**Heavy handling robot: product brief**

**Who needs it and why**
- Car-body shops, foundries and palletising halls that run and repair their own machines.
- They move car bodies, castings and full pallets that are too heavy for their present robots.

**Product**
- A floor-standing, six-axis industrial robot arm. Volume: 150 a year.

**Performance**
- Payload 360 kg, with its centre up to 300 mm ahead of the tool face.
- Reach 2,792 mm, from the vertical axis to the wrist centre.
- Low picks: tool face pointing straight down, 300 mm above the floor, 1.8 m out.
- Travel: base 150° each way; forearm 70° above and below level with the lower arm upright; wrist roll 250°, wrist tilt 100° and tool 300° each way.
- Speed: 80°/s on the three main axes, 100°/s at the wrist.
- Duty: two shifts, with full load at full reach for only part of each cycle.

**Safety**
- The loaded arm stays where it is when power fails.
- End stops on the three main axes hold the loaded arm at full speed.
- One person can free any axis with the drives off, but never by accident.

**Installation and repair**
- Under 2,200 kg, and lifted whole by a workshop crane.
- Any motor can be changed while the arm stands in its cell.
- Each axis can be re-zeroed in the cell.

**Surroundings**
- Indoors, in a guarded cell, with dust and oil mist.

**Fixed interfaces**
- Tool: ISO 9409-1-160-11-M12, with 200 mm spigot.
- Floor: sixteen M24 anchors on an 880 mm circle, in each quadrant at 37.5, 44.5, 51.5 and 60° from the front-to-rear line.
- Supply: a separate cabinet holds the drives and safety circuits. It brings 400 V three-phase motor power, 24 V and signals to two size 24B connectors (cut-out 112 x 36 mm).

The designer's answer:

**What 360 kg at 2.8 m asks**

The payload weighs 360 x 9.81 = 3.53 kN. I split the reach into 400 mm from the vertical axis to the shoulder, a 1,250 mm lower arm, and a forearm of 1,125 mm set 225 mm above the elbow axis. The shoulder stops at 85°, where the lower arm reaches 1,250 x sin 85° = 1,245 mm, so the whole is 400 + 1,245 + √(225² + 1,125²) = 2,792 mm; a forearm of 1,120 mm would end 4 mm short. The tool face lies 210 mm beyond the wrist centre, so the load sits up to 510 mm beyond it.

- Shoulder: 3.53 x (2.39 + 0.51) = 10.2 kN m from the load. The arm's own weight brings the estimate to 19.7.
- Elbow: 3.53 x (1.13 + 0.51) = 5.8 kN m, or about 7.4 with the links.
- Wrist tilt: 3.53 x 0.51 = 1.8 kN m, under 1.9 with the wrist's weight.

**Choosing the chain**

| Question | Alternative | Why it loses |
|---|---|---|
| Elbow drive | Motor at the shoulder with a parallel link | At 70° the link keeps cos 70° = 34% of its lever, so the same torque takes three times the force; it also adds pivots to maintain |
| Shoulder load | No balancing | 19.7 kN m against a drive rated for 10 |
| | Counterweight | 12 kN m at 0.8 m needs 1.5 t |
| | Gas cylinder | Compact, but the owner must watch and restore its pressure |
| Wrist drives | All three behind the elbow | Nested shafts fill the forearm's bore; moving two motors forward costs under 0.3 kN m at the elbow |
| Base drive | Motor on the axis | It blocks the centre, where the cables twist least |

So it is a serial chain with a spring balancer. The lower arm is carried on one side, which puts the motor, reducer and arm on one line at both shoulder and elbow. The 225 mm offset lets the elbow's input shaft pass below the forearm's cable bore.

**Springs beside the shoulder**

Three nested springs (32, 26 and 20 mm wire) give 73 + 56 + 37 = 166 N/mm. Over the 214 mm stroke the pull rises from 25 to 61 kN. On a 200 mm crank that is up to 12 kN m, and the drive is left with 9.6 at most.

The price is a sideways pull. 61 kN acting 0.223 m outside the shoulder bearing tilts it by 13.6 kN m, and starting the base adds about 10. The shoulder reducer is therefore bought with main bearings for 25 kN m. For service, four jack screws put into the can's lid take the springs off the crank.

**Six drives**

Motor torque at the joint is motor x ratio x 0.85, or x 0.8 behind spur gears.

| Axis | Holds, kN m | Motor gives | Reducer rated | Speed |
|---|---|---|---|---|
| 1 base | no weight | 51 x 181 x 0.8 = 7.4 | 5.0 | 90°/s, capped |
| 2 shoulder | 9.6 | 51 x 231 x 0.85 = 10.0 | 10.0 | 90°/s |
| 3 elbow | 7.4 | 51 x 201 x 0.85 = 8.7 | 7.0 | 90°/s |
| 4 roll | under 1.9 | 19 x 149 x 0.8 = 2.3 | 2.2 | 120°/s |
| 5 tilt | under 1.9 | 2.3 | 2.2 | 120°/s |
| 6 tool | none if centred | 9.5 x 141 x 0.85 = 1.1 | 1.1 | 180°/s |

The shoulder motor runs fastest for its limit: 15 x 231 = 3,465 rpm of 3,500. Axes 1, 4 and 5 share one set of module 3 teeth (26, 40 and 84), so four identical idlers serve all three trains.

**Twelve cables through turning joints**

Each motor has a power and an encoder cable. All rise through an 80 mm tube in the base axis. Those for axes 3 to 6 run up the arm's far side and pass the elbow in a free loop. Those for axes 5 and 6 go on through a 42 mm tube. Slit rubber grips them at one or both ends of each twisting length. The twist is estimated at 230 to 330° per metre, on cable for 360°. A loop in the base lets the connector plate draw out 300 mm.

**Castings, shafts and plate**

At 150 a year, patterns and cores pay for hollow shapes, while plate and bar need little beyond drilling jigs. The lower arm is a box with 10 mm walls. Nearly halfway up, it is 394 x 271 mm, and even the full 19.7 kN m would stress it by only about 14 MPa. The hub, notched for the balancer's rod and loaded by its pull, is still to be worked out.

The forearm shaft carries up to 15 kN m when the elbow drive peaks. At its 110 mm waist with a 50 mm bore, that is 15,000,000 / 125,000 = 120 MPa, so the shoulder there has a 12 mm fillet.

| Pieces | Material | Process | What it asks of the shape |
|---|---|---|---|
| Base, turret, lower arm, elbow, forearm tube, tilting body, balancer can, lid, cradle | Ductile iron | Sand casting, milling or turning | Draft, core openings, 3 mm stock on seats |
| Fork, gear case and cover, wrist covers | Aluminium A356 | Sand casting, milling | Thick rims for threads |
| Forearm shaft, drive hub, crank pin, tool flange, balancer rod | 42CrMo4 | Turning; most fits ground | Stepped round forms |
| Guard tubes, rod guide, stubs, trunnion pins | C45 | Turning | Round forms, drilled flanges |
| Gears | 16MnCr5 | Hobbing, case-hardening | Run-out for the hob |
| Motor plate, guards, glands, clamps | S235 | Laser cutting; some milling or bending | Flat blanks |
| Stop block | S355 | Flame cutting, drilling | One thick profile |
| Balancer springs | Spring steel | Hot coiling | Closed ends, ground flat |
| Gaskets, grommets | NBR | Laser or water-jet cutting | Flat sheet |

Motors with brakes and encoders, cycloidal reducers, bearings, seals and connectors are bought.

**Stopping, freeing and lifting it**

The base's stop block is a spare part meant to bend. Its nose should absorb 10.6 kJ. At 100°/s the loaded arm would bring an estimated 10.3, so a safe limit in the controller caps the base at 90°/s, which leaves 10.3 x 0.9² = 8.3. It drops over two 20 mm dowels, so any spare fits.

Six brake-release buttons lie 7 mm deep in a shroud, and work only while the other hand holds an enabling button.

Three M20 swivel rings lift the robot: one on the lower arm and two on the feet. Each is rated for 2.5 t. The arm must first be folded.

**Building and repairing it**

1. Bolt the base reducer, with its gear wheel, under the turret, lower both onto the base, then fit the cable tube and the idler.
2. Fit the shoulder drive and lower arm, then the preloaded balancer and the base motor.
3. Build the elbow on a bench, hang it on the arm, and add forearm, fork and wrist.
4. Draw in the harness, fill the grease rooms and set the zeros.

Plugs in the lower arm let a key reach the screws on the shoulder and elbow motor shafts, so both motors come off with the arm in place. The arm must be propped first, because the brake leaves with the motor. At the shoulder it must be tied down as well: without a load, the springs' 12 kN m can outdo the arm's own 19.7 - 10.2 = 9.5 and lift it.

**Check against the brief**

The model below doesn't have the crushable stops that shoulder and elbow need; the end stops and the motors of axes 2 to 5 hold up its release.

| Target | Verdict |
|---|---|
| 360 kg, 300 mm ahead | To be tested: with the forearm level, the elbow reducer carries 105% of its life rating; the other axes' torques are within theirs, though the shoulder's 9.6 of 10.0 kN m rests on estimated weights and must be worked out again from weighed parts. The elbow's rating is for the mean torque over a cycle, weighted by the power 10/3: with the load on for half of it, 7.4 x 0.5^0.3 = 6.0 of 7.0 kN m, to which starts and stops add. The tilting loads on the base and shoulder bearings are to be tested; the shoulder's comes to 13.6 + 10 = 23.6 of 25 kN m |
| Reach 2,792 mm | Met, with the shoulder at 85°: 400 + 1,245 + 1,147 = 2,792 |
| Low picks | Met: the tool face gets down to 196 mm, 1.83 m out |
| Travel | Met: 170°; 79° up and 78° down; 300°, 120° and 360° |
| Speed | The gearing allows 90°/s and 120°/s at the slowest; with full load to be tested, since at 80°/s the shoulder can need 9.6 x 1.4 / 0.85 = 16 kW from a motor rated at 8 kW. Unless its maker confirms 49 N m at 3,080 rpm for a whole lift, a larger one must go in. The same goes for the elbow, where 7.4 x 1.4 / 0.85 = 12 kW means 43 N m at 2,680 rpm from an 8 kW motor, and for roll and tilt, with up to 1.9 x 1.75 / 0.8 = 4.2 kW from 4 kW motors |
| Two-shift duty | To be tested, above all the elbow reducer and the springs, which reach about 705 MPa. The reducer is rated for 6,000 hours at 7.0 kN m; at 6.0 that makes 6,000 x (7.0 / 6.0)^(10/3) = 10,000 at rated speed, or 625 days of 16 hours. The buyer has yet to say whether that is enough; if not, a larger reducer must go in. The springs' fatigue life is to be worked out before release |
| Holds without power | Met at rest: the brakes give 110 x 231 = 25 kN m at the shoulder, 22 at the elbow and 4.8 at wrist roll and tilt, all over twice the load; the sag in the 50 ms before they shut is to be tested |
| End stops | Base to be tested: at its capped 90°/s the blow is 8.3 kJ, of the 10.6 that the nose should take; shoulder and elbow missed, as they rely on safe limits in the controller and on the brakes. Both need crushable stops that take the full-speed blow alone; its energy is to be worked out, and the shoulder must keep its 85°. Its rear stop must act earlier than now, as the arm meets the balancer about 3° behind it, and the folded lifting pose must follow |
| Freeing an axis | Met by layout, with two hands and in short presses, watching the arm, which can sink or, without a load, rise at the shoulder; the circuit is to be tested |
| Mass | Met by estimate: 1,955 kg, though over my own 1,700 kg budget |
| Crane lift | To be tested; one folded pose only |
| Motor changes | Met; the tool motor comes out with its reducer, after the flange and the hollow trunnion that grips its leads |
| Re-zeroing | Met: gauge holes on both sides of each joint |
| Dust and oil mist | To be tested |
| Tool, floor and supply interfaces | Met: eleven M12 threads on a 160 mm circle and a 200 mm spigot; sixteen 26 mm holes on 880 mm, at the angles asked; two cut-outs of 112 x 36 mm |

Two weak spots remain. With the arm more than 50° back and the elbow turned up by about 50° or more, the gear case would hit the balancer, so the controller bars that corner. Thick pads in the large castings may hide small voids, so the first ones are to be cut open.

design.py (build123d, millimetres) builds the pieces and their assembly, and ends with product, the parts list, where each made piece names the folder of its shop programs. Its other words: bodies: what moves as one, the first standing still; joins: how the copies of a body hold; loops: pins that close a linkage; springs: their two ends; cables: drawn only; order: each copy with the way it comes from, and how far; show: about six seconds of the product at work; stands: false if it is held, hung or bolted down; mounted: what a wall, door or bench holds; carries: the load of its use; yearly: how many are made in a year; spec: the ratings, loads, sizes and flows of such a product; tools: tool points with their payload. Part 1 of 5:

FILE: design.py
"""Six-axis floor arm, 360 kg at 2792 mm."""
import math
from collections import defaultdict, namedtuple
from functools import cache

from build123d import *


# ---------------------------------------------------------------- skeleton
SHOULDER_X, SHOULDER_Z = 400, 795
ARM_LENGTH = 1250
ELBOW_OFFSET = 225
FOREARM_LENGTH = 1125
WRIST_LENGTH = 210
LEAN, PITCH = 5.5, 20.5
RANGES = {1: (-170, 170), 2: (-60, 85), 3: (-79, 78), 4: (-300, 300), 5: (-120, 120), 6: (-360, 360)}  # from upright and level; 2, 3: + is forward and down

STOCK = 3  # cast on where a face is machined
DRAFT = 1.5
FIT, SLIP, PLAY = 0.04, 0.08, 0.15  # come off a spigot: bought or ground, turned for a bored seat, and any other
OVER = 0.05  # a milled seat for a bought spigot lies so much over size, in the middle of H9
PRESS, LIGHT_PRESS = 0.035, 0.025  # interference of a large and of a small bearing ring
SHRINK = 0.09  # interference of the crank pin and the drive hub
THREAD = {3: 0.5, 4: 0.7, 5: 0.8, 6: 1, 8: 1.25, 10: 1.5, 12: 1.75, 16: 2, 20: 2.5, 36: 3}
CLEAR = {3: 3.4, 4: 4.5, 5: 5.5, 6: 6.6, 8: 9, 10: 11, 12: 13.5, 16: 17.5, 20: 22, 24: 26}
HEAD = {3: 5.5, 4: 7, 5: 8.5, 6: 10, 8: 13, 10: 16, 12: 18, 16: 24, 20: 30}
SOCKET = {3: 2.5, 4: 3, 5: 4, 6: 5, 8: 6, 10: 8, 12: 10, 16: 14, 20: 17}
DOWEL, SMALL_DOWEL, STOP_DOWEL = (12, 30), (8, 20), (20, 60)  # diameter, length
SLOT_ROOM = 3  # a dowel's slot is so much longer than the pin is thick
GAUGE_D, GAUGE_DEPTH = 6, 9  # a reamed hole on either side of each joint takes the two-pin gauge that sets its zero


def polar(r, angle):
    return r * math.cos(math.radians(angle)), r * math.sin(math.radians(angle))


def ring(d, count, start=None):
    """Places on a bolt circle; they straddle +x unless a start angle is given."""
    return [polar(d / 2, (180 / count if start is None else start) + 360 * k / count) for k in range(count)]


def shifted(spots, by):
    return [(x + by[0], y + by[1]) for x, y in spots]


def corners(x, y):
    return [(x, y), (-x, y), (-x, -y), (x, -y)]


def facing(origin, normal, x=None):
    return Plane(origin, x or ((0, 1, 0) if abs(normal[0]) == 1 else (1, 0, 0)), normal)


SIDE = Plane.XZ  # sketches of x and z; its own z is -y
END = Plane.YZ  # sketches of y and z; its own z is x

# ---------------------------------------------------------------- bought drives
Key = namedtuple("Key", "width height length in_shaft in_hub start")  # DIN 6885 A
Socket = namedtuple("Socket", "tip y z d")  # on a motor's +x side; power and brake first, then the encoder
Motor = namedtuple("Motor", "frame flange length cap cap_height circle screw pilot shaft shaft_length end_screw key sockets")
LARGE = Motor(192, 20, 342, 110, 44, 215, 12, 180, 38, 80, 10, Key(10, 8, 50, 5, 3.3, 24), (Socket(126, 0, 235, 30), Socket(68, 0, 364, 18)))
MEDIUM = Motor(155, 15, 207, 108, 42, 165, 10, 130, 32, 54, 10, Key(10, 8, 32, 5, 3.3, 17), (Socket(68, 15, 228, 24), Socket(68, -15, 228, 18)))
SMALL = Motor(110, 12, 160, 80, 30, 130, 8, 95, 22, 45, 8, Key(6, 6, 28, 3.5, 2.8, 12), (Socket(69, 10, 104, 18), Socket(69, -10, 104, 16)))  # these are the glands of its flying leads
PILOT_LENGTH, TERMINAL_BOX = 4, (16, 70, 84)

# A reducer's flange seats at z = 0, and its output lies toward +z. Sizes of catalogue cycloidal units
Reducer = namedtuple("Reducer", "flange thick circle count screw spigot back body length out face out_spots out_screw bore ratio")
RV1 = Reducer(490, 40, 450, 16, 16, 400, 40, 400, 66, 340, 84, ring(270, 12), 20, 120, 56)
RV2 = Reducer(456, 30, 430, 24, 12, 400, 45, 400, 88, 340, 100, ring(250, 12), 20, 60, 231)  # with main bearings as large as those of axis 1, for the balancer pulls from one side
RV3 = Reducer(395, 24, 360, 24, 12, 315, 40, 315, 85, 275, 95, ring(220, 12), 16, 60, 201)
RV4 = Reducer(290, 20, 264, 16, 10, 235, 18, 235, 100, 200, 110, ring(168, 12), 12, 70, 46)
RV5 = Reducer(286, 18, 264, 16, 8, 235, 18, 235, 48, 190, 58, [polar(75, a + b) for a in (90, 270) for b in (-60, -40, -20, 20, 40, 60)], 12, 44, 46)
RV5_DOWEL = polar(75, 90)  # its twelve screws hold 7.4 kN m by friction; this pin, in a radial slot of the tilting body, keeps the zero after a collision
RV6 = Reducer(222, 22, 198, 12, 8, 170, 46, 170, 22, 150, 32, [polar(61, a + b) for a in (60, 180, 300) for b in (-30, -10, 10, 30)], 10, 40, 141)
Plug = namedtuple("Plug", "d pitch length collar thick socket")  # DIN 908
GREASE_PLUG, ACCESS_PLUG = Plug(10, 1, 8, 14, 3, 5), Plug(20, 1.5, 14, 25, 4, 10)
CORD = 3  # O-rings on the reducers' spigots, in grooves 2.5 deep

# ---------------------------------------------------------------- spur trains of axes 1, 4 and 5
MODULE, BACKLASH, FACE_WIDTH = 3, 0.06, 25
PINION_TEETH, IDLER_TEETH, WHEEL_TEETH = 26, 40, 84
PINION_TO_IDLER = MODULE * (PINION_TEETH + IDLER_TEETH) / 2
IDLER_TO_WHEEL = MODULE * (IDLER_TEETH + WHEEL_TEETH) / 2
IDLER_TO_IDLER = MODULE * IDLER_TEETH
WHEEL_BORE, WHEEL_CIRCLE, WHEEL_FLANGE, WHEEL_WEB = 110, 130, 150, 16
STUB_PILOT, STUB_PILOT_LENGTH, STUB_COLLAR = 20, 6, 32
GEAR_GAP = 10  # from a wall to the gears
Bearing = namedtuple("Bearing", "bore outside width")
IDLER_BEARING = Bearing(25, 52, 20.6)
PIVOT_BEARING = Bearing(50, 90, 28)
FOREARM_BEARING = Bearing(140, 190, 24)
WRIST_BEARING = Bearing(100, 140, 20)
FLOAT = 1  # room along the axis for the outer rings of these two, for the reducers' main bearings locate axes 4 and 5; and for the balancer on its trunnions, for its rod's eye locates it
Seal = namedtuple("Seal", "shaft outside width")
BASE_SEAL, INPUT_SEAL, TUBE_SEAL, COLLAR_SEAL, ROD_WIPER = Seal(90, 110, 12), Seal(60, 80, 8), Seal(50, 72, 8), Seal(135, 170, 12), Seal(50, 60, 7)
SEAL_LEAD = 2.25  # depth of the 20 degree cone that leads a tube into its seal, DIN 3760

# ---------------------------------------------------------------- lifting
# The whole robot is hoisted on three swivel hoist rings M20, each for 2.5 t in any direction: one in the lower arm's boss, and one in each foot on the motors' side.
# Transport pose, from upright and level, with no tool and the brakes shut: axis 1 at 10 degrees, axis 2 at -60, axis 3 at 75, axis 4 at 90, axes 5 and 6 at 0.
# The hook stands 4 m over the sole, and the sling's legs are set so that the base hangs level. The rings belong to the tackle, and come out before the robot runs.
RING_THREAD, RING_SHANK, RING_FOOT = 20, 30, 46
RING_SEAT, RING_DEPTH = RING_FOOT + 4, 1.25 * RING_SHANK  # the machined face under a ring, and its thread in iron

# ---------------------------------------------------------------- base
BASE_TOP, BASE_RELIEF, SOLE_RADIUS = 205, 3, 466
DOME = [(378, BASE_RELIEF), (372, 132, 50), (342, 176, 60), (266, BASE_TOP, 10)]
DOME_INSIDE = [(362, -STOCK), (356, 124, 40), (331, 162, 30), (266, 184, 8), (258, 157, 10), (214, 152, 40), (170, 123, 12)]
FOOT = [(60, -340), (135, -415, 12), (295, -419, 40), (385, -393, 10), (399, -372, 10), (417, -290, 40), (415, -200, 12), (335, -120)]
FOOT_RIBS = [[(63, -339), (136, -411, 6), (168, -412, 6), (176, -403, 6), (136, -362, 25), (140, -335), (110, -314)],
             [(334, -123), (411, -201, 6), (412, -232, 6), (403, -242, 6), (343, -181, 25), (315, -185), (300, -156)]]
FOOT_TOP = 42
ANCHORS = [polar(440, a) for a in (37.5, 44.5, 51.5, 60)]  # for M24
LEVELLERS = [(305, 378)]
FOOT_RINGS, FOOT_RING_FACE = corners(365, 365), BASE_RELIEF + RING_DEPTH  # each takes a swivel hoist ring M20, or on the floor a levelling screw
WINDOW_BACK, WINDOW_HALF, WINDOW_FLOOR, WINDOW_BLEND = 270, 80, 55, 6
BOX_REAR, BOX_HALF, BOX_WALL = -500, 172, 18
NECK_X, NECK_HALF, NECK_Z = -345, 112, 150  # the box narrows where it meets the dome
BASE_WEB = 40
STOP_X, STOP_Z, STOP_HEIGHT = -420, BASE_TOP + 3, 70
STOP_BACK = [(-475, 55, 20), (STOP_X, 128, 6), (-357, 128, 4)]  # half of the block's back, and a wing
STOP_ROOT, STOP_TIP = (-441, 24), (-320, 18)  # its nose
STOP_SPOTS, STOP_DOWELS = [(-432, 73), (-432, -73)], [(-402, 107), (-402, -107)]
STOP_DOWEL_HOLE = 20.5  # the dowels only take shear, so any spare block drops over them
STOP_BUFFER_X, STOP_BUFFER_Z = -342, 256
Buffer = namedtuple("Buffer", "d height thread stud")
BUFFER, THIN_BUFFER = Buffer(50, 20, 10, 12), Buffer(40, 10, 8, 12)  # axes 2 and 3; axis 1
DRAIN_Z, DRAIN_END, DRAIN_RELIEF = 150, 80, 190  # axis 1's grease leaves under the reducer's output, by a gallery to the front window
PANEL_Z, PANEL_SIZE, PANEL_THICK, GASKET_THICK = 104, (336, 198), 6, 2  # the gasket is drawn as cut; its screws press it to 1.6
PANEL_SPOTS = [*corners(161, 45), *corners(60, 92)]
PLUG_PLACES, PLUG_CUTOUT, PLUG_SPOTS = [(-118, 0), (118, 0)], (36, 112), corners(16, 65)  # size 24B bulkhead housings
BUTTON_Y, BUTTON_D = 66, 12
BUTTON_SPOTS = [(26 * (k - 2.5), BUTTON_Y) for k in range(6)]
ENABLE_SPOT = (79, -62)  # the other hand holds this button while a brake is released
SHROUD_SIZE, SHROUD_THICK, SHROUD_HOLE, SHROUD_SPOTS = (182, 38), 10, 16, [(-83, BUTTON_Y), (83, BUTTON_Y)]  # the release buttons lie 7 below its face
BOARD_SIZE, BOARD_PLACE, BOARD_SPOTS, BOARD_THICK, STANDOFF = (150, 76), (0, 2), corners(69, 32), 1.6, 12
BOARD_PLUGS = {"supply": (62, -12), "enable": (55, -24), "brakes": (62, 14), "buttons": (0, -28), "battery": (-20, 28), "encoders": (-62, 0)}
BATTERY_PLACE, BATTERY_SPOTS = (0, -58), [(-42, 0), (42, 0)]
HATCH_SIZE, HATCH_WINDOW, HATCH_SPOTS = (128, 52), (100, 36), corners(57, 19)  # the battery comes out on its hatch

# ---------------------------------------------------------------- turret
TURRET_SEAT, DISC_RADIUS, DISC_TOP = 250, 268, 328
DECK, DECK_RADIUS, PAD = 416, 280, 420
CHEEK_RADIUS, CHEEK_BACK, RECESS_RADIUS, RECESS_FLOOR = 250, 92, 208, -40
CHEEK_FACE = Plane((SHOULDER_X, -115, SHOULDER_Z), z_dir=(0.17, -1, 0.125))
CHIN, CHIN_ANGLE = (276, DISC_TOP), 43.5  # the sloping front
CHIN_SLOTS, CHIN_SLOT = (-68, -2, 64, 130), (106, 30, 26)
MOTOR_FACE = -78  # y of the axis 2 and 3 motors' flanges
SHOULDER_SEAT = 50
PORT_SPOTS = ring(280, 4, 0)
WEDGE = [(560, 625), (676, 618, 6), (640, 742), (560, 742)]
WEDGE_Y = (18, 135)
BUTTRESS = [(-36, -20), (24, -20), (24, -42), (-44, -84), (-54, -72)]  # behind each axis 2 buffer: along the radius and along the rim
CHEEK_THREAD, POD_PAD = (15, 10), (-275, 400)  # angle from the top and y; x and z
MOTOR1_ANGLE, MOTOR1_DISTANCE, PLATE_THICK = 184, 270, 25
PLATE_OUTLINE = [(88, -75, 20), (135, -140, 30), (240, -146, 25), (MOTOR1_DISTANCE, -150, 25), (362, -108, 25), (420, 0, 25), (362, 108, 25), (MOTOR1_DISTANCE, 150, 25), (175, 66, 30), (88, 45, 20)]
PLATE_SPOTS = [(104, -62), (165, -126), (352, -84), (352, 84), (168, 48), (104, 28)]
PLATE_DOWELS, PLATE_DOWEL_DEPTH = [(104, -17), (400, 0)], 13
TUBE1_FLANGE, TUBE1_SPOTS, TUBE1_BORE, TUBE1_PILOT = 130, ring(116, 4), 80, 100
# A wall closes round the axis 1 gears, with a bay for idler and pinion. 10 litres of semi-fluid grease fill it and the reducer to the level plug, 18 mm up the teeth.
GEAR_ROOM, GEAR_WALL, GREASE_LEVEL = [(188, 302), (140, 324, 20), (140, DECK - 16)], 9, 388
GEAR_BAY, DRUM_ROOM, DRUM_FLOOR = [(90, -90), (150, -118, 20), (280, -126), (280, 140), (176, 46, 20), (90, 46)], 246, 302
CORE_HOLE, CORE_HOLE_D = (245, 480), 70  # x, z; in the column's far wall
TURRET_EYE, TURRET_EYE_FACE = (SHOULDER_X, 16), SHOULDER_Z + CHEEK_RADIUS - 2.5  # for an eye bolt DIN 580 M16: collar 35, shank 27; it lifts the turret at assembly, never the robot
SHELF_ROWS, SHELF_PAD, SHELF_BOLTS = (-300, -560), 60, (205, 300, 395)
SHELF_DOWELS = list(zip(SHELF_ROWS, (252, 348)))  # they set the balancer in line with its crank
SHELF_POSTS, SHELF_POST_D = list(zip(SHELF_ROWS, (348, 252))), 40  # they join each pad to the box's floor, and feed it as it freezes
SHELF_OUTLINE = [(-594, 168, 20), (-594, 432, 20), (-250, 432, 80), (90, 252), (-100, 110), (-300, 125, 60)]
SHELF_SIDE, SHELF_WALL, SHELF_WINDOWS = [(-610, 356), (-340, 304, 200), (120, 304), (120, DECK), (-610, DECK)], 14, [(-440, 300), (-235, 310)]
HAUNCH_OUTLINE = [(-370, 137), (-316, 127, 30), (-308, 84), (-262, 58, 40), (-264, 20), (-200, 20), (-132, 226), (-182, 310), (-370, 310)]  # it blends the box into gear pod and drum
HAUNCH_SIDE = [(DISC_RADIUS - 4, 256), (DISC_RADIUS + 4, 288, 30), (400, 313), (400, DECK)]  # radius and height
CLAMP_SPAN, CLAMP_OPENING, CLAMP_WIDTH, CLAMP_THICK = 96, 64, 25, 2
INSERT_THICK, INSERT_OVER = 20, 2  # the rubber block in each harness clamp, and how far the clamp squeezes it
Gland = namedtuple("Gland", "seat opening side circle")  # a grommet's counterbore, and the square plate that squeezes it there
TURRET_GLAND, ELBOW_GLAND, GLAND_THICK = Gland(88, 72, 100, 116), Gland(50, 36, 66, 70), 5
GROMMET_THICK, GROMMET_SEAT, GROMMET_OVER, WRIST_GROMMET_SEAT = 20, 18, 3, 58  # as cut; depth of its seat; how much wider than the seat
DOG_RADIUS, DOG_HALF, DOG_Z, DOG_RIB = 355, 26, (TURRET_SEAT - STOCK, 283), 30

# ---------------------------------------------------------------- balancer; its own x runs along the can from the trunnions
BALANCER_Y, TRUNNION_X, TRUNNION_Z = 300, -450, 746
CRANK, CRANK_ANGLE = 200, 181  # the springs are at dead centre with the arm 2 degrees back
CAN_REAR, CAN_FRONT, CAN_RIM, RIM_THICK = -255, 335, 222, 22
CAN_RADII, CAN_WALL, CAN_HEAD = (176, 161), 9, 22
CAN_EYE, CAN_EYE_FACE = (36, 0), 197  # the boss for an eye bolt DIN 580 M12: collar 30, shank 20.5
RIM_LUGS = 122, 135, 148
CAN_BOSS, EAR_GAP, EAR_THICK, EAR_RADIUS = 196, 4, 32, 70
LID_SPOTS, LID_THICK, LID_PILOT = ring(380, 12), 20, 336
LID_BORE, LID_WALL, LID_DEPTHS = 308, 10, (80, 106)  # the lid is a cup that takes the springs' ends; its depth at the rim and over the rod
RIM_SPOTS = ring(426, 4, 0)
JACK_SPOTS, JACK_FACE = ring(248, 4), -76  # four M12 screws put in here take the springs' load off the crank; open, they are the vents
ROD_D, ROD_THREAD, BUSH_D, BUSH_LENGTH, BUSH_FLANGE = 50, 36, 66, 400, 10
LINER_D, LINER_LENGTH, BUSH_SEAT_LENGTH = 55, 40, 96  # a dry wrapped bush in each end of the guide, ISO 3547
PISTON_X, PISTON_D, PISTON_THICK, PISTON_HUB = -312, 294, 14, 38
Spring = namedtuple("Spring", "wire outer coils free")
# 166 N/mm in all, 25 to 61 kN. Corrected shear stress: 300 MPa upright, 500 at a pick from the floor, 670 to 705 fully forward, where 96 mm or more are left to solid.
SPRINGS = Spring(32, 298, 7.5, 792), Spring(26, 226, 10, 768), Spring(20, 166, 13.5, 750)  # the middle one is wound left-handed
SPRING_STEP = 5  # each spring is centred by a step on the piston and by one in the can's floor
EYE_RADIUS, EYE_WIDTH, EYE_SHANK, NUT_HEIGHT = 62, 56, 135, 18
PIN_D, PIN_FLANGE, PIN_SPOTS = 60, 112, ring(88, 4)
CRADLE_FOOT, CRADLE_WIDTH, EAR_BLEND = 30, 264, 20

# ---------------------------------------------------------------- lower arm; its own z runs from axis 2 to axis 3
ARM_ROWS = [  # z, half depth, near side, far side
    (-192, 55, 135, 252), (-165, 122, 136, 268), (-110, 182, 139, 294), (-40, 221, 147, 330), (40, 232, 164, 382), (130, 231, 192, 440),
    (250, 220, 217, 486), (380, 207, 226, 505), (570, 197, 218, 489), (780, 192, 191, 451), (980, 188, 149, 397), (1090, 186, 130, 365),
    (1170, 185, 128, 340), (1250, 185, 128, 313), (1320, 170, 128, 288), (1380, 129, 128, 265), (1425, 55, 128, 247)]
ARM_CORNERS, ARM_WALL, ARM_ROOM = (16, 45), 10, (-150, 1385)
HUB_RADIUS, HUB_FACE, HUB_WEB, HUB_POCKET = 238, 102, 40, 159
HEAD_RADIUS, HEAD_FACE, HEAD_WEB, HEAD_POCKET = 190, 126, 35, 140
CRANK_FACE, CRANK_DEPTH = 267, 90
ROD_RELIEF, RELIEF_BLEND = [(-132, -300), (-132, 40, 80), (-262, 300), (-400, 300), (-400, -300)], 36
WELL_WALL, WELL_SWELL, WELL_SWELL_D = 8, polar(80, -154), 220  # round the bolt pockets; the hub's swells where the rod's relief notches it
Window = namedtuple("Window", "width height corner at way")  # the core passes through a well's wall here, up or down the arm
HUB_WINDOWS, HEAD_WINDOWS = [Window(150, 170, 70, (10, 320), 1), Window(56, 36, 16, (-76, 218), -1)], [Window(170, 64, 30, (0, 282), -1)]
WEB_PORTS, WEB_RELIEF = [(-44, 0), (44, 0)], 120  # grease ports behind both reducers
ARM_LUG_ANGLE, ARM_LUG_THICK, SHOULDER_STOP_RADIUS, ELBOW_STOP_RADIUS = 58, 52, 276, 240
OVERRUN = 3  # degrees past the range, at which an axis 2 buffer is pressed by 12 mm
ARM_CLAMP_Z = (330, 1010)  # the harness runs up the arm's far side
ARM_PAD, ARM_BOSS = (305, 975), (262, 705)  # y, z on the front; the boss takes a swivel hoist ring M20
BOSS_SWELL = (30, 90, 20)  # radius at its top and its foot, height: the wall swells behind the boss, and leads the ring's pull into the near side
ARM_NEAR_PAD, ARM_NEAR_FACE = (0, 324), 196  # x, z and y of the bracket pad on the near side

# ---------------------------------------------------------------- elbow; its own x runs along axis 4
DRUM_RADIUS, DRUM_Y, DRUM_BOSS = 210, (-22, 104), 172
ELBOW_SEAT = 100
ELBOW_PORTS = [(-115, 0), (0, 115)]  # grease goes in beside the motor, through the reducer, and out at the arm's web
CASE_FACE, COLLAR_X = -355, 128
BARREL = [(155, CASE_FACE - STOCK), (155, -328, 12), (137, -270, 120), (129, -60), (129, COLLAR_X + STOCK)]
CASE_GAP, CASE_BOLT_SEAT, BARREL_PILOT = 0.5, 14, 15  # one ring of bolts holds gear case and axis 4 reducer to the barrel; their heads are sunk clear of the gears
ELBOW_TOP_PAD, ELBOW_TOP_SPOTS, ELBOW_SIDE_PAD, ELBOW_SIDE_FACE = 144, [(-36, -48), (-36, 48)], (-112, 46), 140  # bracket pads on the barrel
EAR_SPOTS = [polar(178, a) for a in (45, 135, 213, 345)]
DRUM_SPOTS = [polar(195, a) for a in (241, 254, 307, 319)]
COLLAR_SPOTS = ring(228, 8)
ELBOW_LUGS, LUG_Y = (28, 197), (60, 126)
LUG_OUTLINE = [(204, 20), (265, 20, 4), (265, -10, 8), (199, -66)]  # along the radius, and along the rim toward its buffer
MOTOR4_ANGLE = 185
CASE_OUTLINE = [(200, 202, 194), (-402, 192, 150), (-402, -164, 135), (200, -204, 188)]
CASE_WALL, CASE_DEPTH, CASE_RIM, CASE_COVER = 20, 88, 20, 26
TUBE4_D, TUBE4_BORE, TUBE4_PILOT, TUBE4_FLANGE, TUBE4_SUNK, TUBE4_SPOTS = TUBE_SEAL.shaft, 42, 60, 92, 2, ring(78, 4)
HUB_FLANGE, HUB_BARREL, SHAFT_END, SHAFT_BORE, SHAFT_WAIST = 20, 136, 95, 50, 110
END_FILLET, WAIST_FILLET = 4, 12  # at the forearm shaft's shoulders for the hub and behind the bearing
SHAFT_KEY, KEY_ANGLES = Key(25, 14, 90, 9, 5.4, 6), (0, 180)
SHAFT_X, SHAFT_SHOULDER = (CASE_FACE + RV4.face + 3, 165), 148

# ---------------------------------------------------------------- forearm and wrist
TUBE_RADIUS, TUBE_END, TUBE_FLARE, TUBE_WEB = 98, 465, 116, 30
TUBE_PAD, TUBE_PAD_FACE = (0, 405), -114  # a bracket pad on the near side
KEEL_X, KEEL_WIDTH, KEEL_FACE = (205, 390), 56, 103  # the long, low rib under the tube
TUBE_SPOTS, FORK_SPOTS, FORK_PILOT = ring(104, 10), ring(176, 12), 150
EGG = (670, 112), (1123, 176), 1100  # the cheeks and covers: rear circle, front circle, radius of the flanks
FORK_GAP, NEAR_CHEEK, FAR_CHEEK, CHEEK_RIM = 118, -165, 146, 28
CROTCH, CROTCH_WALL, CROTCH_WINDOW, CROTCH_SPOTS = 875, 14, 206, corners(88, 112)
FORK_ROWS = [(473, 226, 226, 108), (565, 250, 222, 72), (705, 262, 252, 36), (CROTCH, 262, 306, 24)]  # x, width, height, corner
WRIST_SEAT, MOTOR5_FACE, FORK_WALL = -138, -130, 20
CHEEK_NOSE, CHEEK_NOSE_ANGLE = 202, -31  # a nose on the far cheek, with a thread for a hose bracket
FAR_POCKET = (820, 130)  # from x; floor at y
FORK_TOOLING, FORK_PORTS = [(617, 52), (617, -52)], [(910, 118), (910, -118)]  # the ports open between the cheeks
PLUG_WINDOW, FORK_BORE = (637, 100, 76), TUBE4_BORE  # x, length and height of the opening over the axis 5 motor's plugs; the cables' way in
MOTOR5_RING, MOTOR5_GROOVE, MOTOR5_CORD = 150, (135.5, 1.5), 2  # the axis 5 motor's face, and its O-ring's seat
COUPLING_D, COUPLING_LENGTH, COUPLING_SPOTS = 20, 80, [(930, 45), (930, -45)]  # the axis 6 motor's leads plug in under the far cover
COVER_HEIGHT, COVER_WALL, COVER_SEAT = 41, 8, 12
COVER_SCREWS = (0, 62, -62, 90.4, -90.4, 100, -100, 112, -112, 180)  # directions of the rim's normal at the screws
COVER_PADS, COVER_STRIP_X, COVER_STRIP_Y = [(977, 66), (977, -66)], 1173, (-30, 0, 30)
GUARD_THICK, GUARD_SPOTS = 3, ring(170, 4)
TILT_RADIUS, TILT_HALF, NOSE, TAIL, TAIL_SIZE = 118, 112, 150, -102, 148
TRUNNION_SEAT, TRUNNION_BORE, TRUNNION_SPOTS = 108, 50, ring(76, 6)
FLANGE_D, FLANGE_THICK, FLANGE_RECESS = 222, 34, 6
ISO_CIRCLE, ISO_SPIGOT, ISO_PILOT, ISO_SCREW = 160, 200, 100, 12  # ISO 9409-1-160-11-M12

# ---------------------------------------------------------------- where the links and drives lie
ARM = Pos(SHOULDER_X, 0, SHOULDER_Z) * Rot(0, -LEAN, 0)
FOREARM = Pos((ARM * Pos(0, 0, ARM_LENGTH)).position) * Rot(0, -PITCH, 0) * Pos(0, 0, ELBOW_OFFSET)
WRIST = FOREARM * Pos(FOREARM_LENGTH, 0, 0)
CRANK_SPOT = polar(CRANK, CRANK_ANGLE)
CRANK_PIN = (ARM * Pos(CRANK_SPOT[0], BALANCER_Y, CRANK_SPOT[1])).position
TRUNNION = Vector(TRUNNION_X, BALANCER_Y, TRUNNION_Z)
ROD_LENGTH = (CRANK_PIN - TRUNNION).length
CAN = Pos(TRUNNION) * Rot(0, -math.degrees(math.asin((CRANK_PIN.Z - TRUNNION_Z) / ROD_LENGTH)), 0)
SPRING_LENGTH = CAN_FRONT - CAN_HEAD - STOCK - PISTON_X

SEAT1 = facing((0, 0, TURRET_SEAT), (0, 0, -1))  # base and turret
AXIS2 = facing((SHOULDER_X, 0, SHOULDER_Z), (0, 1, 0))  # turret; z is y
HUB = facing((0, 0, 0), (0, 1, 0))  # lower arm
ARM_HEAD = facing((0, 0, ARM_LENGTH), (0, 1, 0))  # lower arm
AXIS3 = facing((0, 0, -ELBOW_OFFSET), (0, 1, 0))  # elbow
AXIS5 = facing((FOREARM_LENGTH, 0, 0), (0, 1, 0))  # fork
PANEL = facing((BOX_REAR, 0, PANEL_Z), (-1, 0, 0), (0, -1, 0))  # base
EARTHS = {"base": facing((-135, 0, TURRET_SEAT - RV1.face - BASE_WEB), (0, 0, -1), (-1, 0, 0)), "turret": facing((-60, 110, DECK), (0, 0, 1), (*polar(1, 20), 0)),
          "lower arm": facing((0, SHOULDER_SEAT + RV2.face + HUB_WEB + STOCK, -140), (0, 1, 0), (0, 0, 1))}  # the lead leaves along x
BASE_CLAMP = facing((-240, 80, 84), (-1, 0, 0), (0, 0, 1))  # on a post in the base, facing the connector plate's opening; the harness passes a clamp along its y
WINDOW = Plane(Pos(WINDOW_BACK, 0, WINDOW_FLOOR) * Rot(0, -2, 0) * END.location)  # base
# A train's z = 0 is its motor's flange, with the gears below; its x runs from the wheel to the motor.
TRAIN1 = facing((0, 0, PAD + PLATE_THICK), (0, 0, 1), (*polar(1, MOTOR1_ANGLE), 0))
TRAIN4 = facing((CASE_FACE, 0, 0), (1, 0, 0), (0, *polar(1, MOTOR4_ANGLE)))
TRAIN5 = facing((FOREARM_LENGTH, MOTOR5_FACE, 0), (0, 1, 0), (-1, 0, 0))
_along = (MOTOR1_DISTANCE ** 2 + IDLER_TO_WHEEL ** 2 - PINION_TO_IDLER ** 2) / (2 * MOTOR1_DISTANCE)
CENTRES1 = [(0, 0), (_along, -math.sqrt(IDLER_TO_WHEEL ** 2 - _along ** 2)), (MOTOR1_DISTANCE, 0)]
CENTRES4 = [(0, 0), (IDLER_TO_WHEEL, 0), (IDLER_TO_WHEEL + PINION_TO_IDLER, 0)]
CENTRES5 = [(0, 0), (IDLER_TO_WHEEL, 0), (IDLER_TO_WHEEL + IDLER_TO_IDLER, 0), (IDLER_TO_WHEEL + IDLER_TO_IDLER + PINION_TO_IDLER, 0)]
GEARS1, GEARS4 = -50, -CASE_WALL - GEAR_GAP  # the gears' upper faces; axis 5 is as axis 4


# ================================================================ features
def outline(points):
    """A sketch through (u, v) or (u, v, corner radius)."""
    turn = sum(a[0] * b[1] - b[0] * a[1] for a, b in zip(points, [*points[1:], points[0]]))
    points = points if turn > 0 else points[::-1]
    spots, bends = [Vector(p[0], p[1]) for p in points], []
    for k, (p, here) in enumerate(zip(points, spots)):
        back, on = spots[k - 1] - here, spots[(k + 1) % len(spots)] - here
        half = math.radians(back.get_angle(on)) / 2 if len(p) > 2 else math.pi / 2
        if half > 1.565:
            bends.append([here])
            continue
        room = min(leg.length * (0.495 if len(points[n % len(points)]) > 2 else 0.98) for leg, n in ((back, k - 1), (on, k + 1)))
        radius = min(p[2], room * math.tan(half))
        back, on = back.normalized(), on.normalized()
        bends.append([here + back * (radius / math.tan(half)), here + (back + on).normalized() * (radius / math.sin(half) - radius), here + on * (radius / math.tan(half))])
    edges = []
    for bend, following in zip(bends, [*bends[1:], bends[0]]):
        edges += [Edge.make_three_point_arc(*bend)] if len(bend) > 1 else []
        edges += [Edge.make_line(bend[-1], following[0])] if (bend[-1] - following[0]).length > 1e-6 else []
    return Face(Wire(edges))


def rounded(width, height, radius, at=(0, 0)):
    return outline([(x + at[0], y + at[1], radius) for x, y in corners(width / 2, height / 2)])


def circle(d, at=(0, 0)):
    return Face(Wire.make_circle(d / 2, Plane((*at, 0))))


def inset(face, by):
    return Face(face.outer_wire().offset_2d(-by))


def prism(face, z0, z1, frame=Plane.XY, taper=0):
    """The sketch, extruded from z0 to z1 of the frame; a taper narrows it on the way."""
    with BuildPart() as body:
        extrude(face.moved(Pos(0, 0, z0)), abs(z1 - z0), dir=(0, 0, math.copysign(1, z1 - z0)), taper=taper)
    return frame.location * body.part.solid()


def disc(d, z0, z1, frame=Plane.XY, at=(0, 0)):
    return frame.location * Solid.make_cylinder(d / 2, abs(z1 - z0), Plane((*at, min(z0, z1))))


def turned(points, frame=Plane.XY, at=(0, 0)):
    """The (radius, z) outline, revolved about the frame's z."""
    with BuildPart() as body:
        revolve(Plane.XZ.location * outline(points), Axis.Z)
    return frame.location * Pos(*at) * body.part.solid()


def capped(points, frame=Plane.XY, at=(0, 0)):
    return turned([(0, points[0][1]), *points, (0, points[-1][1])], frame, at)


def lofted(sections, frame=Plane.XY, ruled=False):
    return frame.location * Solid.make_loft([face.outer_wire().moved(Pos(0, 0, z)) for z, face in sections], ruled)


def cut(*tools):
    add(list(tools), mode=Mode.SUBTRACT)


# What is machined. The tool comes in at the mouth and goes down to the floor, both along the frame's z.
Seat = namedtuple("Seat", "what frame d mouth floor at core lead", defaults=((0, 0), 0, 0))  # round, or a ring about a core; lead: chamfer at the mouth
Flat = namedtuple("Flat", "what frame face mouth floor")
Slot = namedtuple("Slot", "what frame width length mouth floor")  # round-ended, along the frame's x
Hole = namedtuple("Hole", "what at along d depth tap tap_depth pitch sink ream", defaults=(0, 0, 0, 0, 0))


def drilled(what, frame, mouth, floor, spots, d, **more):
    return [Hole(what, frame.from_local_coords((*p, mouth)), frame.z_dir * math.copysign(1, floor - mouth), d, abs(floor - mouth), **more) for p in spots]


def tapped(what, frame, mouth, floor, spots, m, pitch=None):
    pitch = pitch or THREAD[m]
    under = math.copysign(2 * pitch + 1, floor - mouth)
    return drilled(what, frame, mouth, floor + under, spots, round(m - pitch + 0.01, 1), tap=m, tap_depth=abs(floor - mouth), pitch=pitch)


def dowelled(frame, mouth, way, spots, pin, depth, room=1.5):
    """Reamed holes for dowels that go in so deep; with no room, the drill's cone stops the pin."""
    return drilled("dowels", frame, mouth, mouth + way * (depth + room), spots, pin[0], ream=pin[0])


def dowel_slot(frame, mouth, way, at, register, pin, depth, room=1.5):
    """It points to the spigot or dowel that centres the piece, and so only sets the angle."""
    along = math.degrees(math.atan2(register[1] - at[1], register[0] - at[0]))
    return Slot("dowel slot", Plane(frame.location * Pos(*at) * Rot(0, 0, along)), pin[0] + OVER, pin[0] + SLOT_ROOM, mouth, mouth + way * (depth + room))


def gauge_hole(frame, mouth, at=(0, 0)):
    return drilled("gauge hole", frame, mouth + 1, mouth - GAUGE_DEPTH, [at], GAUGE_D, ream=GAUGE_D)


def hole_tool(h):
    top = [(h.sink / 2, -0.01), (h.sink / 2, 0), (h.d / 2, (h.sink - h.d) / 2)] if h.sink else [(h.d / 2, -0.01)]
    if h.tap:
        top = [(h.tap / 2, -0.01), (h.tap / 2, h.tap_depth), (h.d / 2, h.tap_depth)]
    points = [(0, -0.01), *top, (h.d / 2, h.depth), (0, h.depth + 0.3 * h.d)]
    return Plane(h.at, z_dir=h.along).location * Solid.revolve(Face(Wire.make_polygon([(r, 0, z) for r, z in points])), 360, Axis.Z)


def seat_tool(s):
    if isinstance(s, Flat):
        return prism(s.face, s.floor, s.mouth, s.frame)
    if isinstance(s, Slot):
        return prism(key_outline(s), s.floor, s.mouth, s.frame)
    r, core, lead = s.d / 2, s.core / 2, math.copysign(s.lead, s.floor - s.mouth)
    wall = [(r, s.mouth + lead), (r + s.lead, s.mouth)] if s.lead else [(r, s.mouth)]
    return turned([(core, s.floor), (r, s.floor), *wall, (core, s.mouth)], s.frame, s.at)


def machine(seats=(), holes=()):
    for _, tools in sorted({s.what: (k, [seat_tool(t) for t in seats if t.what == s.what]) for k, s in enumerate(seats)}.values(), key=lambda v: v[0]):
        cut(*tools)
    if holes:
        cut(*map(hole_tool, holes))


# A turned piece: (diameter, length) of each step from z = start, outside and inside; 0 inside is solid. lead: depth of a 20 degree cone at the start.
# fillets: (z, radius) at the foot of outer shoulders. mouth: the chamfer at the bore's end that clears such a fillet.
Turning = namedtuple("Turning", "start outside inside edge lead fillets mouth", defaults=((), 0.5, 0, (), 0))


def steps(t, inside=False):
    """The (radius, z) line of the outside or the bore, with its edges broken."""
    rows, z, line = t.inside if inside else t.outside, t.start, []
    sign = -1 if inside else 1
    for k, (d, length) in enumerate(rows):
        ends = [d > 0 and (not 0 <= n < len(rows) or sign * (d - rows[n][0]) > 4 * t.edge) for n in (k - 1, k + 1)]
        line += [(d / 2 - sign * t.edge, z), (d / 2, z + t.edge)] if ends[0] else [(d / 2, z)]
        z += length
        line += [(d / 2, z - t.edge), (d / 2 - sign * t.edge, z)] if ends[1] else [(d / 2, z)]
    if t.lead and not inside:
        line[:2] = [(rows[0][0] / 2 - t.lead, t.start), (rows[0][0] / 2, t.start + t.lead / math.tan(math.radians(20)))]
    if t.mouth and inside:
        line[-2:] = [(rows[-1][0] / 2, z - t.mouth), (rows[-1][0] / 2 + t.mouth, z)]
    return line


def turn(t):
    outside = steps(t)
    for z, radius in t.fillets:
        foot = min(p for p in outside if p[1] == z)
        outside[outside.index(foot)] = (*foot, radius)
    inside = steps(t, True) or [(0, outside[0][1]), (0, outside[-1][1])]
    revolve(Plane.XZ.location * outline(outside + inside[::-1]), Axis.Z)


def key_outline(key):
    with BuildSketch() as slot:
        SlotOverall(key.length, key.width)
    return slot.face()


def key_seat(key, shaft, z):
    """The floor of a keyway on the +x side of a shaft, running up from z."""
    return Plane((shaft / 2 - key.in_shaft, 0, z + key.length / 2), (0, 0, 1), (1, 0, 0))


def shaft_keyway(key, shaft, z):
    return prism(key_outline(key), 0, key.height, key_seat(key, shaft, z))


def hub_keyway(key, bore, z0, z1):
    return prism(outline([(0, -key.width / 2), (bore / 2 + key.in_hub, -key.width / 2), (bore / 2 + key.in_hub, key.width / 2), (0, key.width / 2)]), z0, z1)


def teeth(count):
    """Involute outline, 20 degrees, with a tooth on +x."""
    pitch, angle = MODULE * count / 2, math.radians(20)
    base, tip, root = pitch * math.cos(angle), pitch + MODULE, pitch - 1.25 * MODULE

    def half(r):
        a = math.acos(min(base / r, 1))
        return math.degrees((math.pi * MODULE / 2 - BACKLASH) / (2 * pitch) + math.tan(angle) - angle - math.tan(a) + a)

    radii, edges = (max(base, root), (max(base, root) + tip) / 2, tip), []
    for k in range(count):
        mid, step = 360 * k / count, 360 / count
        rise, fall = [[polar(r, mid + way * half(r)) for r in radii[::-way]] for way in (-1, 1)]
        low = [polar(root, mid - half(root)), polar(root, mid + half(root)), polar(root, mid + step / 2), polar(root, mid + step - half(root))]
        if base > root:
            edges += [Edge.make_line(low[0], rise[0]), Edge.make_line(fall[-1], low[1])]
        edges += [Edge.make_three_point_arc(*rise), Edge.make_three_point_arc(rise[-1], polar(tip, mid), fall[0]), Edge.make_three_point_arc(*fall), Edge.make_three_point_arc(*low[1:])]
    return Face(Wire(edges))


def motor_spots(m, at=(0, 0), start=45):
    return shifted(ring(m.circle, 4, start), at)


def case_spots(rv):
    return ring(rv.circle, rv.count)


def both_sides(half):
    return [*half, *[(x, -y, *rest) for x, y, *rest in half[::-1]]]


def mirrored(spots):
    return [(sx * x, sy * y) for x, y in spots for sx, sy in corners(1, 1)]


# ================================================================ base
def foot(points, sx, sy):
    return outline([(sx * x, sy * y, *r) for x, y, *r in points])


def neck_corners(by):
    return [prism(rounded(300, 200, 14 + by, (NECK_X - by + 150, side * (NECK_HALF - by + 100))), BASE_TOP + 1, NECK_Z - by, taper=DRAFT) for side in (1, -1)]


@cache
def base_body():
    floor = TURRET_SEAT - RV1.face + STOCK
    with BuildPart() as base:
        add(capped(DOME))
        add([prism(foot(FOOT, sx, sy), BASE_RELIEF, FOOT_TOP, taper=2) for sx, sy in corners(1, 1)])
        slope = capped([(480, 0), (480, 66), (360, 140)])
        add([prism(foot(rib, sx, sy), FOOT_TOP - 5, 140, taper=DRAFT) & slope for rib in FOOT_RIBS for sx, sy in corners(1, 1)])
        box = outline([(BOX_HALF, BASE_RELIEF), (BOX_HALF - 5, BASE_TOP, 8), (5 - BOX_HALF, BASE_TOP, 8), (-BOX_HALF, BASE_RELIEF)])
        add(prism(box, BOX_REAR, -180, END) - neck_corners(0))
        add(prism(inset(outline(both_sides(STOP_BACK)), -5), BASE_TOP - 1, STOP_Z + STOCK, taper=10))
        sole = base.faces().sort_by(Axis.Z)[0] & circle(2 * SOLE_RADIUS).moved(Pos(0, 0, BASE_RELIEF))
        extrude(sole, BASE_RELIEF + STOCK, dir=(0, 0, -1))
        cut(capped([(RV1.out / 2 - STOCK - 1, floor), (RV1.out / 2 - STOCK, floor + 7), (RV1.flange / 2 - 5, floor + 7, 5), (RV1.flange / 2 - 2, BASE_TOP + 1)]))
        window = outline([(-WINDOW_HALF, 0, 28), (WINDOW_HALF, 0, 28), (WINDOW_HALF + 8, 200), (-WINDOW_HALF - 8, 200)])
        cut(prism(window, 0, 150, WINDOW))
        curved = [e for e in base.edges(Select.LAST) if e.geom_type != GeomType.LINE and WINDOW.to_local_coords(e @ 0.5).Z > 1]
        lip = [e for e in curved if math.hypot((e @ 0.5).X, (e @ 0.5).Y) < DOME[0][0] and abs((e @ 0.5).Y) < WINDOW_HALF + 9]
        fillet(lip, WINDOW_BLEND)
    return base.part


DRAIN_SPOT = (0, DRAIN_Z - WINDOW_FLOOR)


@cache
def base_rooms():
    with BuildPart() as room:
        add(capped(DOME_INSIDE))
        cut(prism(rounded(2 * WINDOW_HALF + 44, 300, 40, (0, WINDOW_FLOOR + 134)), WINDOW_BACK - 22, 400, END))
        add(prism(rounded(2 * (BOX_HALF - BOX_WALL - 3), BASE_TOP - BASE_RELIEF - 2 * BOX_WALL, 12, (0, PANEL_Z)), BOX_REAR, -290, END) - neck_corners(BOX_WALL - 2))
        cut(prism(rounded(CLAMP_SPAN + 64, CLAMP_WIDTH + 2, 8, (20, 0)), 0, -22, BASE_CLAMP), prism(rounded(40, 60, 19, (0, DRAIN_SPOT[1] + 10)), -120, -10, WINDOW))
        cut(*[capped([(25, STOP_Z - 44, 5), (28, BASE_TOP)], at=p) for p in STOP_DOWELS])
        add(disc(BASE_SEAL.outside - 10, 100, TURRET_SEAT - RV1.face + STOCK))
    return room.part


BASE_FLOOR = TURRET_SEAT - RV1.face
DRAIN_FLOOR = BASE_FLOOR - 2
CLAMP_SPOTS = [(-CLAMP_SPAN / 2, 0), (CLAMP_SPAN / 2, 0)]

BASE_SEATS = [
    Seat("sole", Plane.XY, 2 * SOLE_RADIUS + 12, -STOCK - 1, 0, core=680),
    Seat("bolt ring", Plane.XY, 350, BASE_FLOOR - BASE_WEB - STOCK - 1, BASE_FLOOR - BASE_WEB, core=230),
    Seat("reducer seat", Plane.XY, RV1.out + OVER, BASE_FLOOR + STOCK + 7, BASE_FLOOR, lead=1),
    Seat("drain relief", Plane.XY, DRAIN_RELIEF, BASE_FLOOR, DRAIN_FLOOR, core=90),
    Seat("seal seat", Plane.XY, BASE_SEAL.outside, DRAIN_FLOOR, DRAIN_FLOOR - BASE_SEAL.width - 1, lead=1),
    Flat("stop pad", Plane.XY, rounded(150, 300, 12, (STOP_X, 0)), STOP_Z + STOCK + 1, STOP_Z),
    *[Seat("anchor spot faces", Plane.XY, 46, FOOT_TOP + 1, FOOT_TOP - 2, p) for p in mirrored(ANCHORS)],
    *[Seat("hoist ring faces", Plane.XY, RING_SEAT, FOOT_TOP + 1, FOOT_RING_FACE, p) for p in FOOT_RINGS]]
BASE_HOLES = [
    *drilled("reducer bolts", Plane.XY, BASE_FLOOR, BASE_FLOOR - BASE_WEB - 1, RV1.out_spots, CLEAR[RV1.out_screw]),
    *drilled("anchors", Plane.XY, FOOT_TOP - 2, -1, mirrored(ANCHORS), CLEAR[24]),
    *tapped("levelling screws", Plane.XY, FOOT_TOP, 0, mirrored(LEVELLERS), 10),
    *tapped("hoist rings", Plane.XY, FOOT_RING_FACE, BASE_RELIEF - 2 * THREAD[RING_THREAD], FOOT_RINGS, RING_THREAD),
    *tapped("stop block", Plane.XY, STOP_Z, BASE_TOP - BOX_WALL - 4, STOP_SPOTS, 16),
    *dowelled(Plane.XY, STOP_Z, -1, STOP_DOWELS, STOP_DOWEL, STOP_DOWEL[1] / 2, room=0),
    *drilled("grease gallery", WINDOW, 0, DRAIN_END - WINDOW_BACK, [DRAIN_SPOT], ACCESS_PLUG.d - ACCESS_PLUG.pitch, tap=ACCESS_PLUG.d, tap_depth=18, pitch=ACCESS_PLUG.pitch),
    *drilled("grease drain", Plane.XY, DRAIN_FLOOR, DRAIN_Z - 6, [(DRAIN_END + 6, 0)], 12),
    *gauge_hole(WINDOW, 0, (0, 130)),
    *tapped("harness clamp", BASE_CLAMP, 0, -12, CLAMP_SPOTS, 6),
    *tapped("bracket threads", Plane.XY, BASE_TOP, BASE_TOP - 9, [(-470, 130), (-470, -130), (-445, 145), (-445, -145)], 8),
    *tapped("connector plate", PANEL, 0, -14, PANEL_SPOTS, 6),
    *tapped("earth", EARTHS["base"], 0, -13, [(0, 0)], 6)]


@cache
def make_base():
    with BuildPart() as base:
        add(base_body())
        cut(base_rooms())
        machine(BASE_SEATS, BASE_HOLES)
    return base.part


# The nose is the part that gives. It yields at 12 kN m, or 170 kN on the turret's dog, which bears 270. Before the dog could pass it folds through 50 degrees,
# clear of the wings, and takes 10.6 kJ, a quarter more as it hardens; the loaded arm at full reach brings 8.3 with its rotor, at the 90 degrees a second that the controller allows. The block is then changed.
STOP_OUTLINE = both_sides([*STOP_BACK, (*STOP_ROOT, 8), (STOP_BUFFER_X - THIN_BUFFER.d / 2 - 4, STOP_TIP[1]), (*STOP_TIP, 2)])
STOP_FACES = [facing((STOP_BUFFER_X, s * STOP_TIP[1], STOP_BUFFER_Z - STOP_Z), (0, s, 0)) for s in (1, -1)]
STOP_HOLES = [*drilled("bolts", Plane.XY, STOP_HEIGHT, -1, STOP_SPOTS, CLEAR[16]), *drilled("dowels", Plane.XY, 0, STOP_DOWEL[1] / 2 + 1.5, STOP_DOWELS, STOP_DOWEL_HOLE),
              *drilled("drift holes", Plane.XY, STOP_HEIGHT, STOP_DOWEL[1] / 2, STOP_DOWELS, 10),
              *[h for face in STOP_FACES for h in tapped("buffers", face, 0, -THIN_BUFFER.stud - 2, [(0, 0)], THIN_BUFFER.thread)]]


@cache
def make_stop_block():
    with BuildPart() as block:
        extrude(outline(STOP_OUTLINE), STOP_HEIGHT)
        machine(holes=STOP_HOLES)
    return block.part


def panel_blank():
    with BuildSketch() as blank:
        RectangleRounded(*PANEL_SIZE, 5)
        with Locations(*PANEL_SPOTS):
            Circle(CLEAR[6] / 2, mode=Mode.SUBTRACT)
    return blank.sketch


def panel_sketch():
    with BuildSketch() as panel:
        add(panel_blank())
        with Locations(*PLUG_PLACES):
            RectangleRounded(*PLUG_CUTOUT, 3, mode=Mode.SUBTRACT)
        with Locations(*BUTTON_SPOTS, ENABLE_SPOT):
            Circle(BUTTON_D / 2 + 0.2, mode=Mode.SUBTRACT)
        with Locations(BATTERY_PLACE):
            RectangleRounded(*HATCH_WINDOW, 3, mode=Mode.SUBTRACT)
    return panel.sketch


def shroud_sketch():
    with BuildSketch() as shroud:
        with Locations((0, BUTTON_Y)):
            RectangleRounded(*SHROUD_SIZE, 5)
        with Locations(*BUTTON_SPOTS):
            Circle(SHROUD_HOLE / 2, mode=Mode.SUBTRACT)
    return shroud.sketch


SHROUD_HOLES = drilled("screws", Plane.XY, SHROUD_THICK, -1, SHROUD_SPOTS, CLEAR[4])


@cache
def make_button_shroud():
    with BuildPart() as shroud:
        extrude(shroud_sketch(), SHROUD_THICK)
        machine(holes=SHROUD_HOLES)
    return shroud.part


def gasket_sketch():
    with BuildSketch() as gasket:
        add(panel_blank())
        RectangleRounded(PANEL_SIZE[0] - 30, PANEL_SIZE[1] - 26, 12, mode=Mode.SUBTRACT)
    return gasket.sketch


PANEL_HOLES = [*tapped("connectors", Plane.XY, PANEL_THICK, -2, [p for at in PLUG_PLACES for p in shifted(PLUG_SPOTS, at)], 4),
               *tapped("shroud", Plane.XY, PANEL_THICK, -2, SHROUD_SPOTS, 4),
               *tapped("standoffs", Plane.XY, PANEL_THICK, -2, shifted(BOARD_SPOTS, BOARD_PLACE), 3),
               *tapped("hatch", Plane.XY, PANEL_THICK, -2, shifted(HATCH_SPOTS, BATTERY_PLACE), 4)]


@cache
def make_connector_plate():
    with BuildPart() as plate:
        extrude(panel_sketch(), PANEL_THICK)
        machine(holes=PANEL_HOLES)
    return plate.part


@cache
def make_gasket():
    with BuildPart() as gasket:
        extrude(gasket_sketch(), GASKET_THICK)
    return gasket.part


HATCH = rounded(*HATCH_SIZE, 5)
HATCH_HOLES = [*drilled("screws", Plane.XY, PANEL_THICK, -1, HATCH_SPOTS, CLEAR[4]), *tapped("battery", Plane.XY, PANEL_THICK, -2, BATTERY_SPOTS, 4)]


@cache
def make_battery_hatch():
    with BuildPart() as hatch:
        extrude(HATCH, PANEL_THICK)
        machine(holes=HATCH_HOLES)
    return hatch.part


def hatch_gasket_sketch():
    with BuildSketch() as gasket:
        add(HATCH)
        RectangleRounded(*HATCH_WINDOW, 3, mode=Mode.SUBTRACT)
        with Locations(*HATCH_SPOTS):
            Circle(CLEAR[4] / 2, mode=Mode.SUBTRACT)
    return gasket.sketch


@cache
def make_hatch_gasket():
    with BuildPart() as gasket:
        extrude(hatch_gasket_sketch(), GASKET_THICK)
    return gasket.part


@cache
def make_brake_board():
    with BuildPart() as board:
        with BuildSketch():
            Rectangle(*BOARD_SIZE)
            with Locations(*BOARD_SPOTS):
                Circle(1.6, mode=Mode.SUBTRACT)
        extrude(amount=BOARD_THICK)
    return board.part


# ================================================================ turret
def on_chin(length, off=0):
    return shifted(shifted([polar(length, CHIN_ANGLE)], polar(off, CHIN_ANGLE + 90)), CHIN)[0]


def on_cheek(r, angle):
    return shifted([polar(r, angle)], (SHOULDER_X, SHOULDER_Z))[0]


def stop_face(centre, r, angle, y, way):
    """A face on a radius of a level axis, looking along the rim."""
    x, z = polar(r, angle)
    u, w = polar(way, angle + 90)
    return facing((centre[0] + x, y, centre[1] + z), (u, 0, w), (0, 1, 0))


REAR_STOP = stop_face((SHOULDER_X, SHOULDER_Z), SHOULDER_STOP_RADIUS, ARM_LUG_ANGLE - RANGES[2][0] + 12.6, 114, -1)
FRONT_STOP = stop_face((SHOULDER_X, SHOULDER_Z), SHOULDER_STOP_RADIUS, ARM_LUG_ANGLE - RANGES[2][1] - 9, 114, 1)
CLAMP1 = facing((10, 205, DECK), (0, 0, 1), (*polar(1, -20), 0))
ZERO2 = Plane(Rot(0, 4, 0))  # about axis 2; the gauge holes of turret and arm stand along its z
ZERO2_X, CHEEK_MARK = 48, Plane(Pos(SHOULDER_X, 0, SHOULDER_Z) * ZERO2.location)
SHELF_SPOTS = [(x, y) for x in SHELF_ROWS for y in SHELF_BOLTS]
TURRET_TOOLING = [(-430, 215), (-430, 385), (-140, 300), (270, 195)]  # drain and fixture holes
POD_BACK = [TRAIN1.from_local_coords((x, y, GREASE_LEVEL - TRAIN1.origin.Z)) for x, y, _ in PLATE_OUTLINE[5:7]]
PORTS1 = facing((72, 85, DECK), (0, 0, 1)), facing((POD_BACK[0] + POD_BACK[1]) / 2, tuple((POD_BACK[1] - POD_BACK[0]).cross(TRAIN1.z_dir)), (0, 0, 1))  # fill, over the wheel, and level; the drain is in the base
MOTOR_PAD = LARGE.frame + 12
CABLE_WAY, CABLE_WAY_D = (-68, 745), 44  # y, z; cored through the cheek's rear, wide enough for the axis 2 motor's plugs


def shelf(by):
    plan, side = (inset(outline(points), by) if by else outline(points) for points in (SHELF_OUTLINE, SHELF_SIDE))
    return prism(plan, TURRET_SEAT, PAD) & prism(side, -500, 0, SIDE)


def shelf_pads():
    return [prism(rounded(SHELF_PAD, 250, 12, (x, BALANCER_Y)), DECK - 30, PAD + STOCK) for x in SHELF_ROWS]


@cache
def turret_body():
    shoulder = (SHOULDER_X, SHOULDER_Z)
    with BuildPart() as upper:
        with BuildSketch(Plane.XY.offset(DISC_TOP)):
            Circle(DECK_RADIUS)
            Polygon((0, -270), (390, -270), (390, 160), (60, 273), align=None)
        extrude(amount=DECK - DISC_TOP)
        add(prism(outline([(110, DECK - 9), (390, DECK - 9), (390, 450), (330, 560), (130, 540)]), -190, 0, SIDE) & prism(outline([(80, DECK - 9), (190, DECK - 9), (80, 545)]), 0, 500, END))
        cut(prism(rounded(220, 200, 10, (245, CHEEK_BACK + 100)), DECK, 600))
        cut(prism(outline([on_chin(-50), on_chin(300), (600, 250)]), -300, 300, SIDE))
        add(prism(outline([(105, DECK - 9), on_chin(100), on_chin(400), shoulder, on_cheek(CHEEK_RADIUS - 4, 182)]), -CHEEK_BACK, 270, SIDE))
        add(prism(outline([(-178, DECK - 9), (SHOULDER_X - 100, DECK - 9), shoulder, on_cheek(CHEEK_RADIUS - 2, 141)]), 100, 270, SIDE))
        add(disc(2 * CHEEK_RADIUS, -270, CHEEK_BACK, AXIS2))
        split(bisect_by=CHEEK_FACE, keep=Keep.BOTTOM)
        # the scoop in the near side, in three bays between a slanted and an upright rib
        keep = disc(2 * RECESS_RADIUS + 56, -300, 0, AXIS2)
        bays = [([(-138, DECK, 10), (165, DECK, 4), (-40, 552, 12)], 120), ([(-22, 558, 6), (176, DECK + 10, 6), (190, 850)], 120),
                ([(192, DECK, 14), (282, DECK, 40), (425, 548, 30), (330, 700), (205, 700)], 62)]
        cut(*[prism(outline(points), floor, 300, SIDE) - keep for points, floor in bays])
        cut(turned([(0, -300), (RECESS_RADIUS + 6, -300), (RECESS_RADIUS, RECESS_FLOOR, 26), (0, RECESS_FLOOR)], AXIS2))
        add(prism(rounded(MOTOR_PAD + 6, MOTOR_PAD + 6, 22), RECESS_FLOOR + 1, MOTOR_FACE - STOCK, AXIS2, taper=4))
        for y in CHIN_SLOTS:
            x, z = on_chin(74)
            u, w = polar(1, CHIN_ANGLE)
            cut(prism(rounded(CHIN_SLOT[0], CHIN_SLOT[1], 8), 1, -CHIN_SLOT[2], facing((x, y, z), (w, 0, -u), (u, 0, w))))
    with BuildPart() as turret:
        add(capped([(DISC_RADIUS, TURRET_SEAT - STOCK), (DISC_RADIUS, DISC_TOP + 4, 8)]))
        add(upper.part)
        # stops: the axis 1 dog, the axis 2 wedge and its mate at the rear, the zero mark
        add(prism(outline(both_sides([(225, 100), (DISC_RADIUS, 84, 15), (313, DOG_HALF, 6), (DOG_RADIUS, DOG_HALF, 4)])), *DOG_Z))
        add(prism(outline([(DISC_RADIUS - 8, DOG_Z[1] - 1), (DOG_RADIUS - 2, DOG_Z[1] - 1), (DISC_RADIUS - 8, DOG_Z[1] + DOG_RIB)]), 1 - DOG_HALF, DOG_HALF - 1, SIDE))
        add(lofted([(-WEDGE_Y[0] + 30, outline([(560, 625), (600, 622), (610, 690), (560, 690)])), (-WEDGE_Y[0], outline([p[:2] for p in WEDGE])), (-CHEEK_BACK + 8, outline([p[:2] for p in WEDGE]))], SIDE, True))
        add([prism(rounded(94, BUFFER.d + 14, 4, (-21, inward)), 0, -42, stop) for stop, inward in ((FRONT_STOP, 6), (REAR_STOP, -6))])
        for stop, out in ((FRONT_STOP, -1), (REAR_STOP, 1)):
            add(prism(outline([(out * r, back) for r, back in BUTTRESS]), -66, 24, Plane(stop.location * END.location)))
        cut(disc(2 * CHEEK_RADIUS + 4, CHEEK_BACK, 200, AXIS2))
        add(prism(rounded(44, 58, 4, (ZERO2_X, 58)), CHEEK_RADIUS - 20, CHEEK_RADIUS + 22, CHEEK_MARK))
        # the gear pod under the axis 1 motor, and the box that carries the balancer's cradle
        add(lofted([(-112, inset(outline(PLATE_OUTLINE), 22)), (-70, outline(PLATE_OUTLINE)), (STOCK - PLATE_THICK, outline(PLATE_OUTLINE))], TRAIN1, True))
        add([shelf(0), *shelf_pads(), prism(rounded(44, 28, 5, POD_PAD), 145, 176, SIDE, taper=3)])
        add(prism(outline(HAUNCH_OUTLINE), TURRET_SEAT, DECK) & capped(HAUNCH_SIDE))
        add(disc(TUBE1_FLANGE + 6, DECK - 1, PAD + STOCK))
    return turret.part
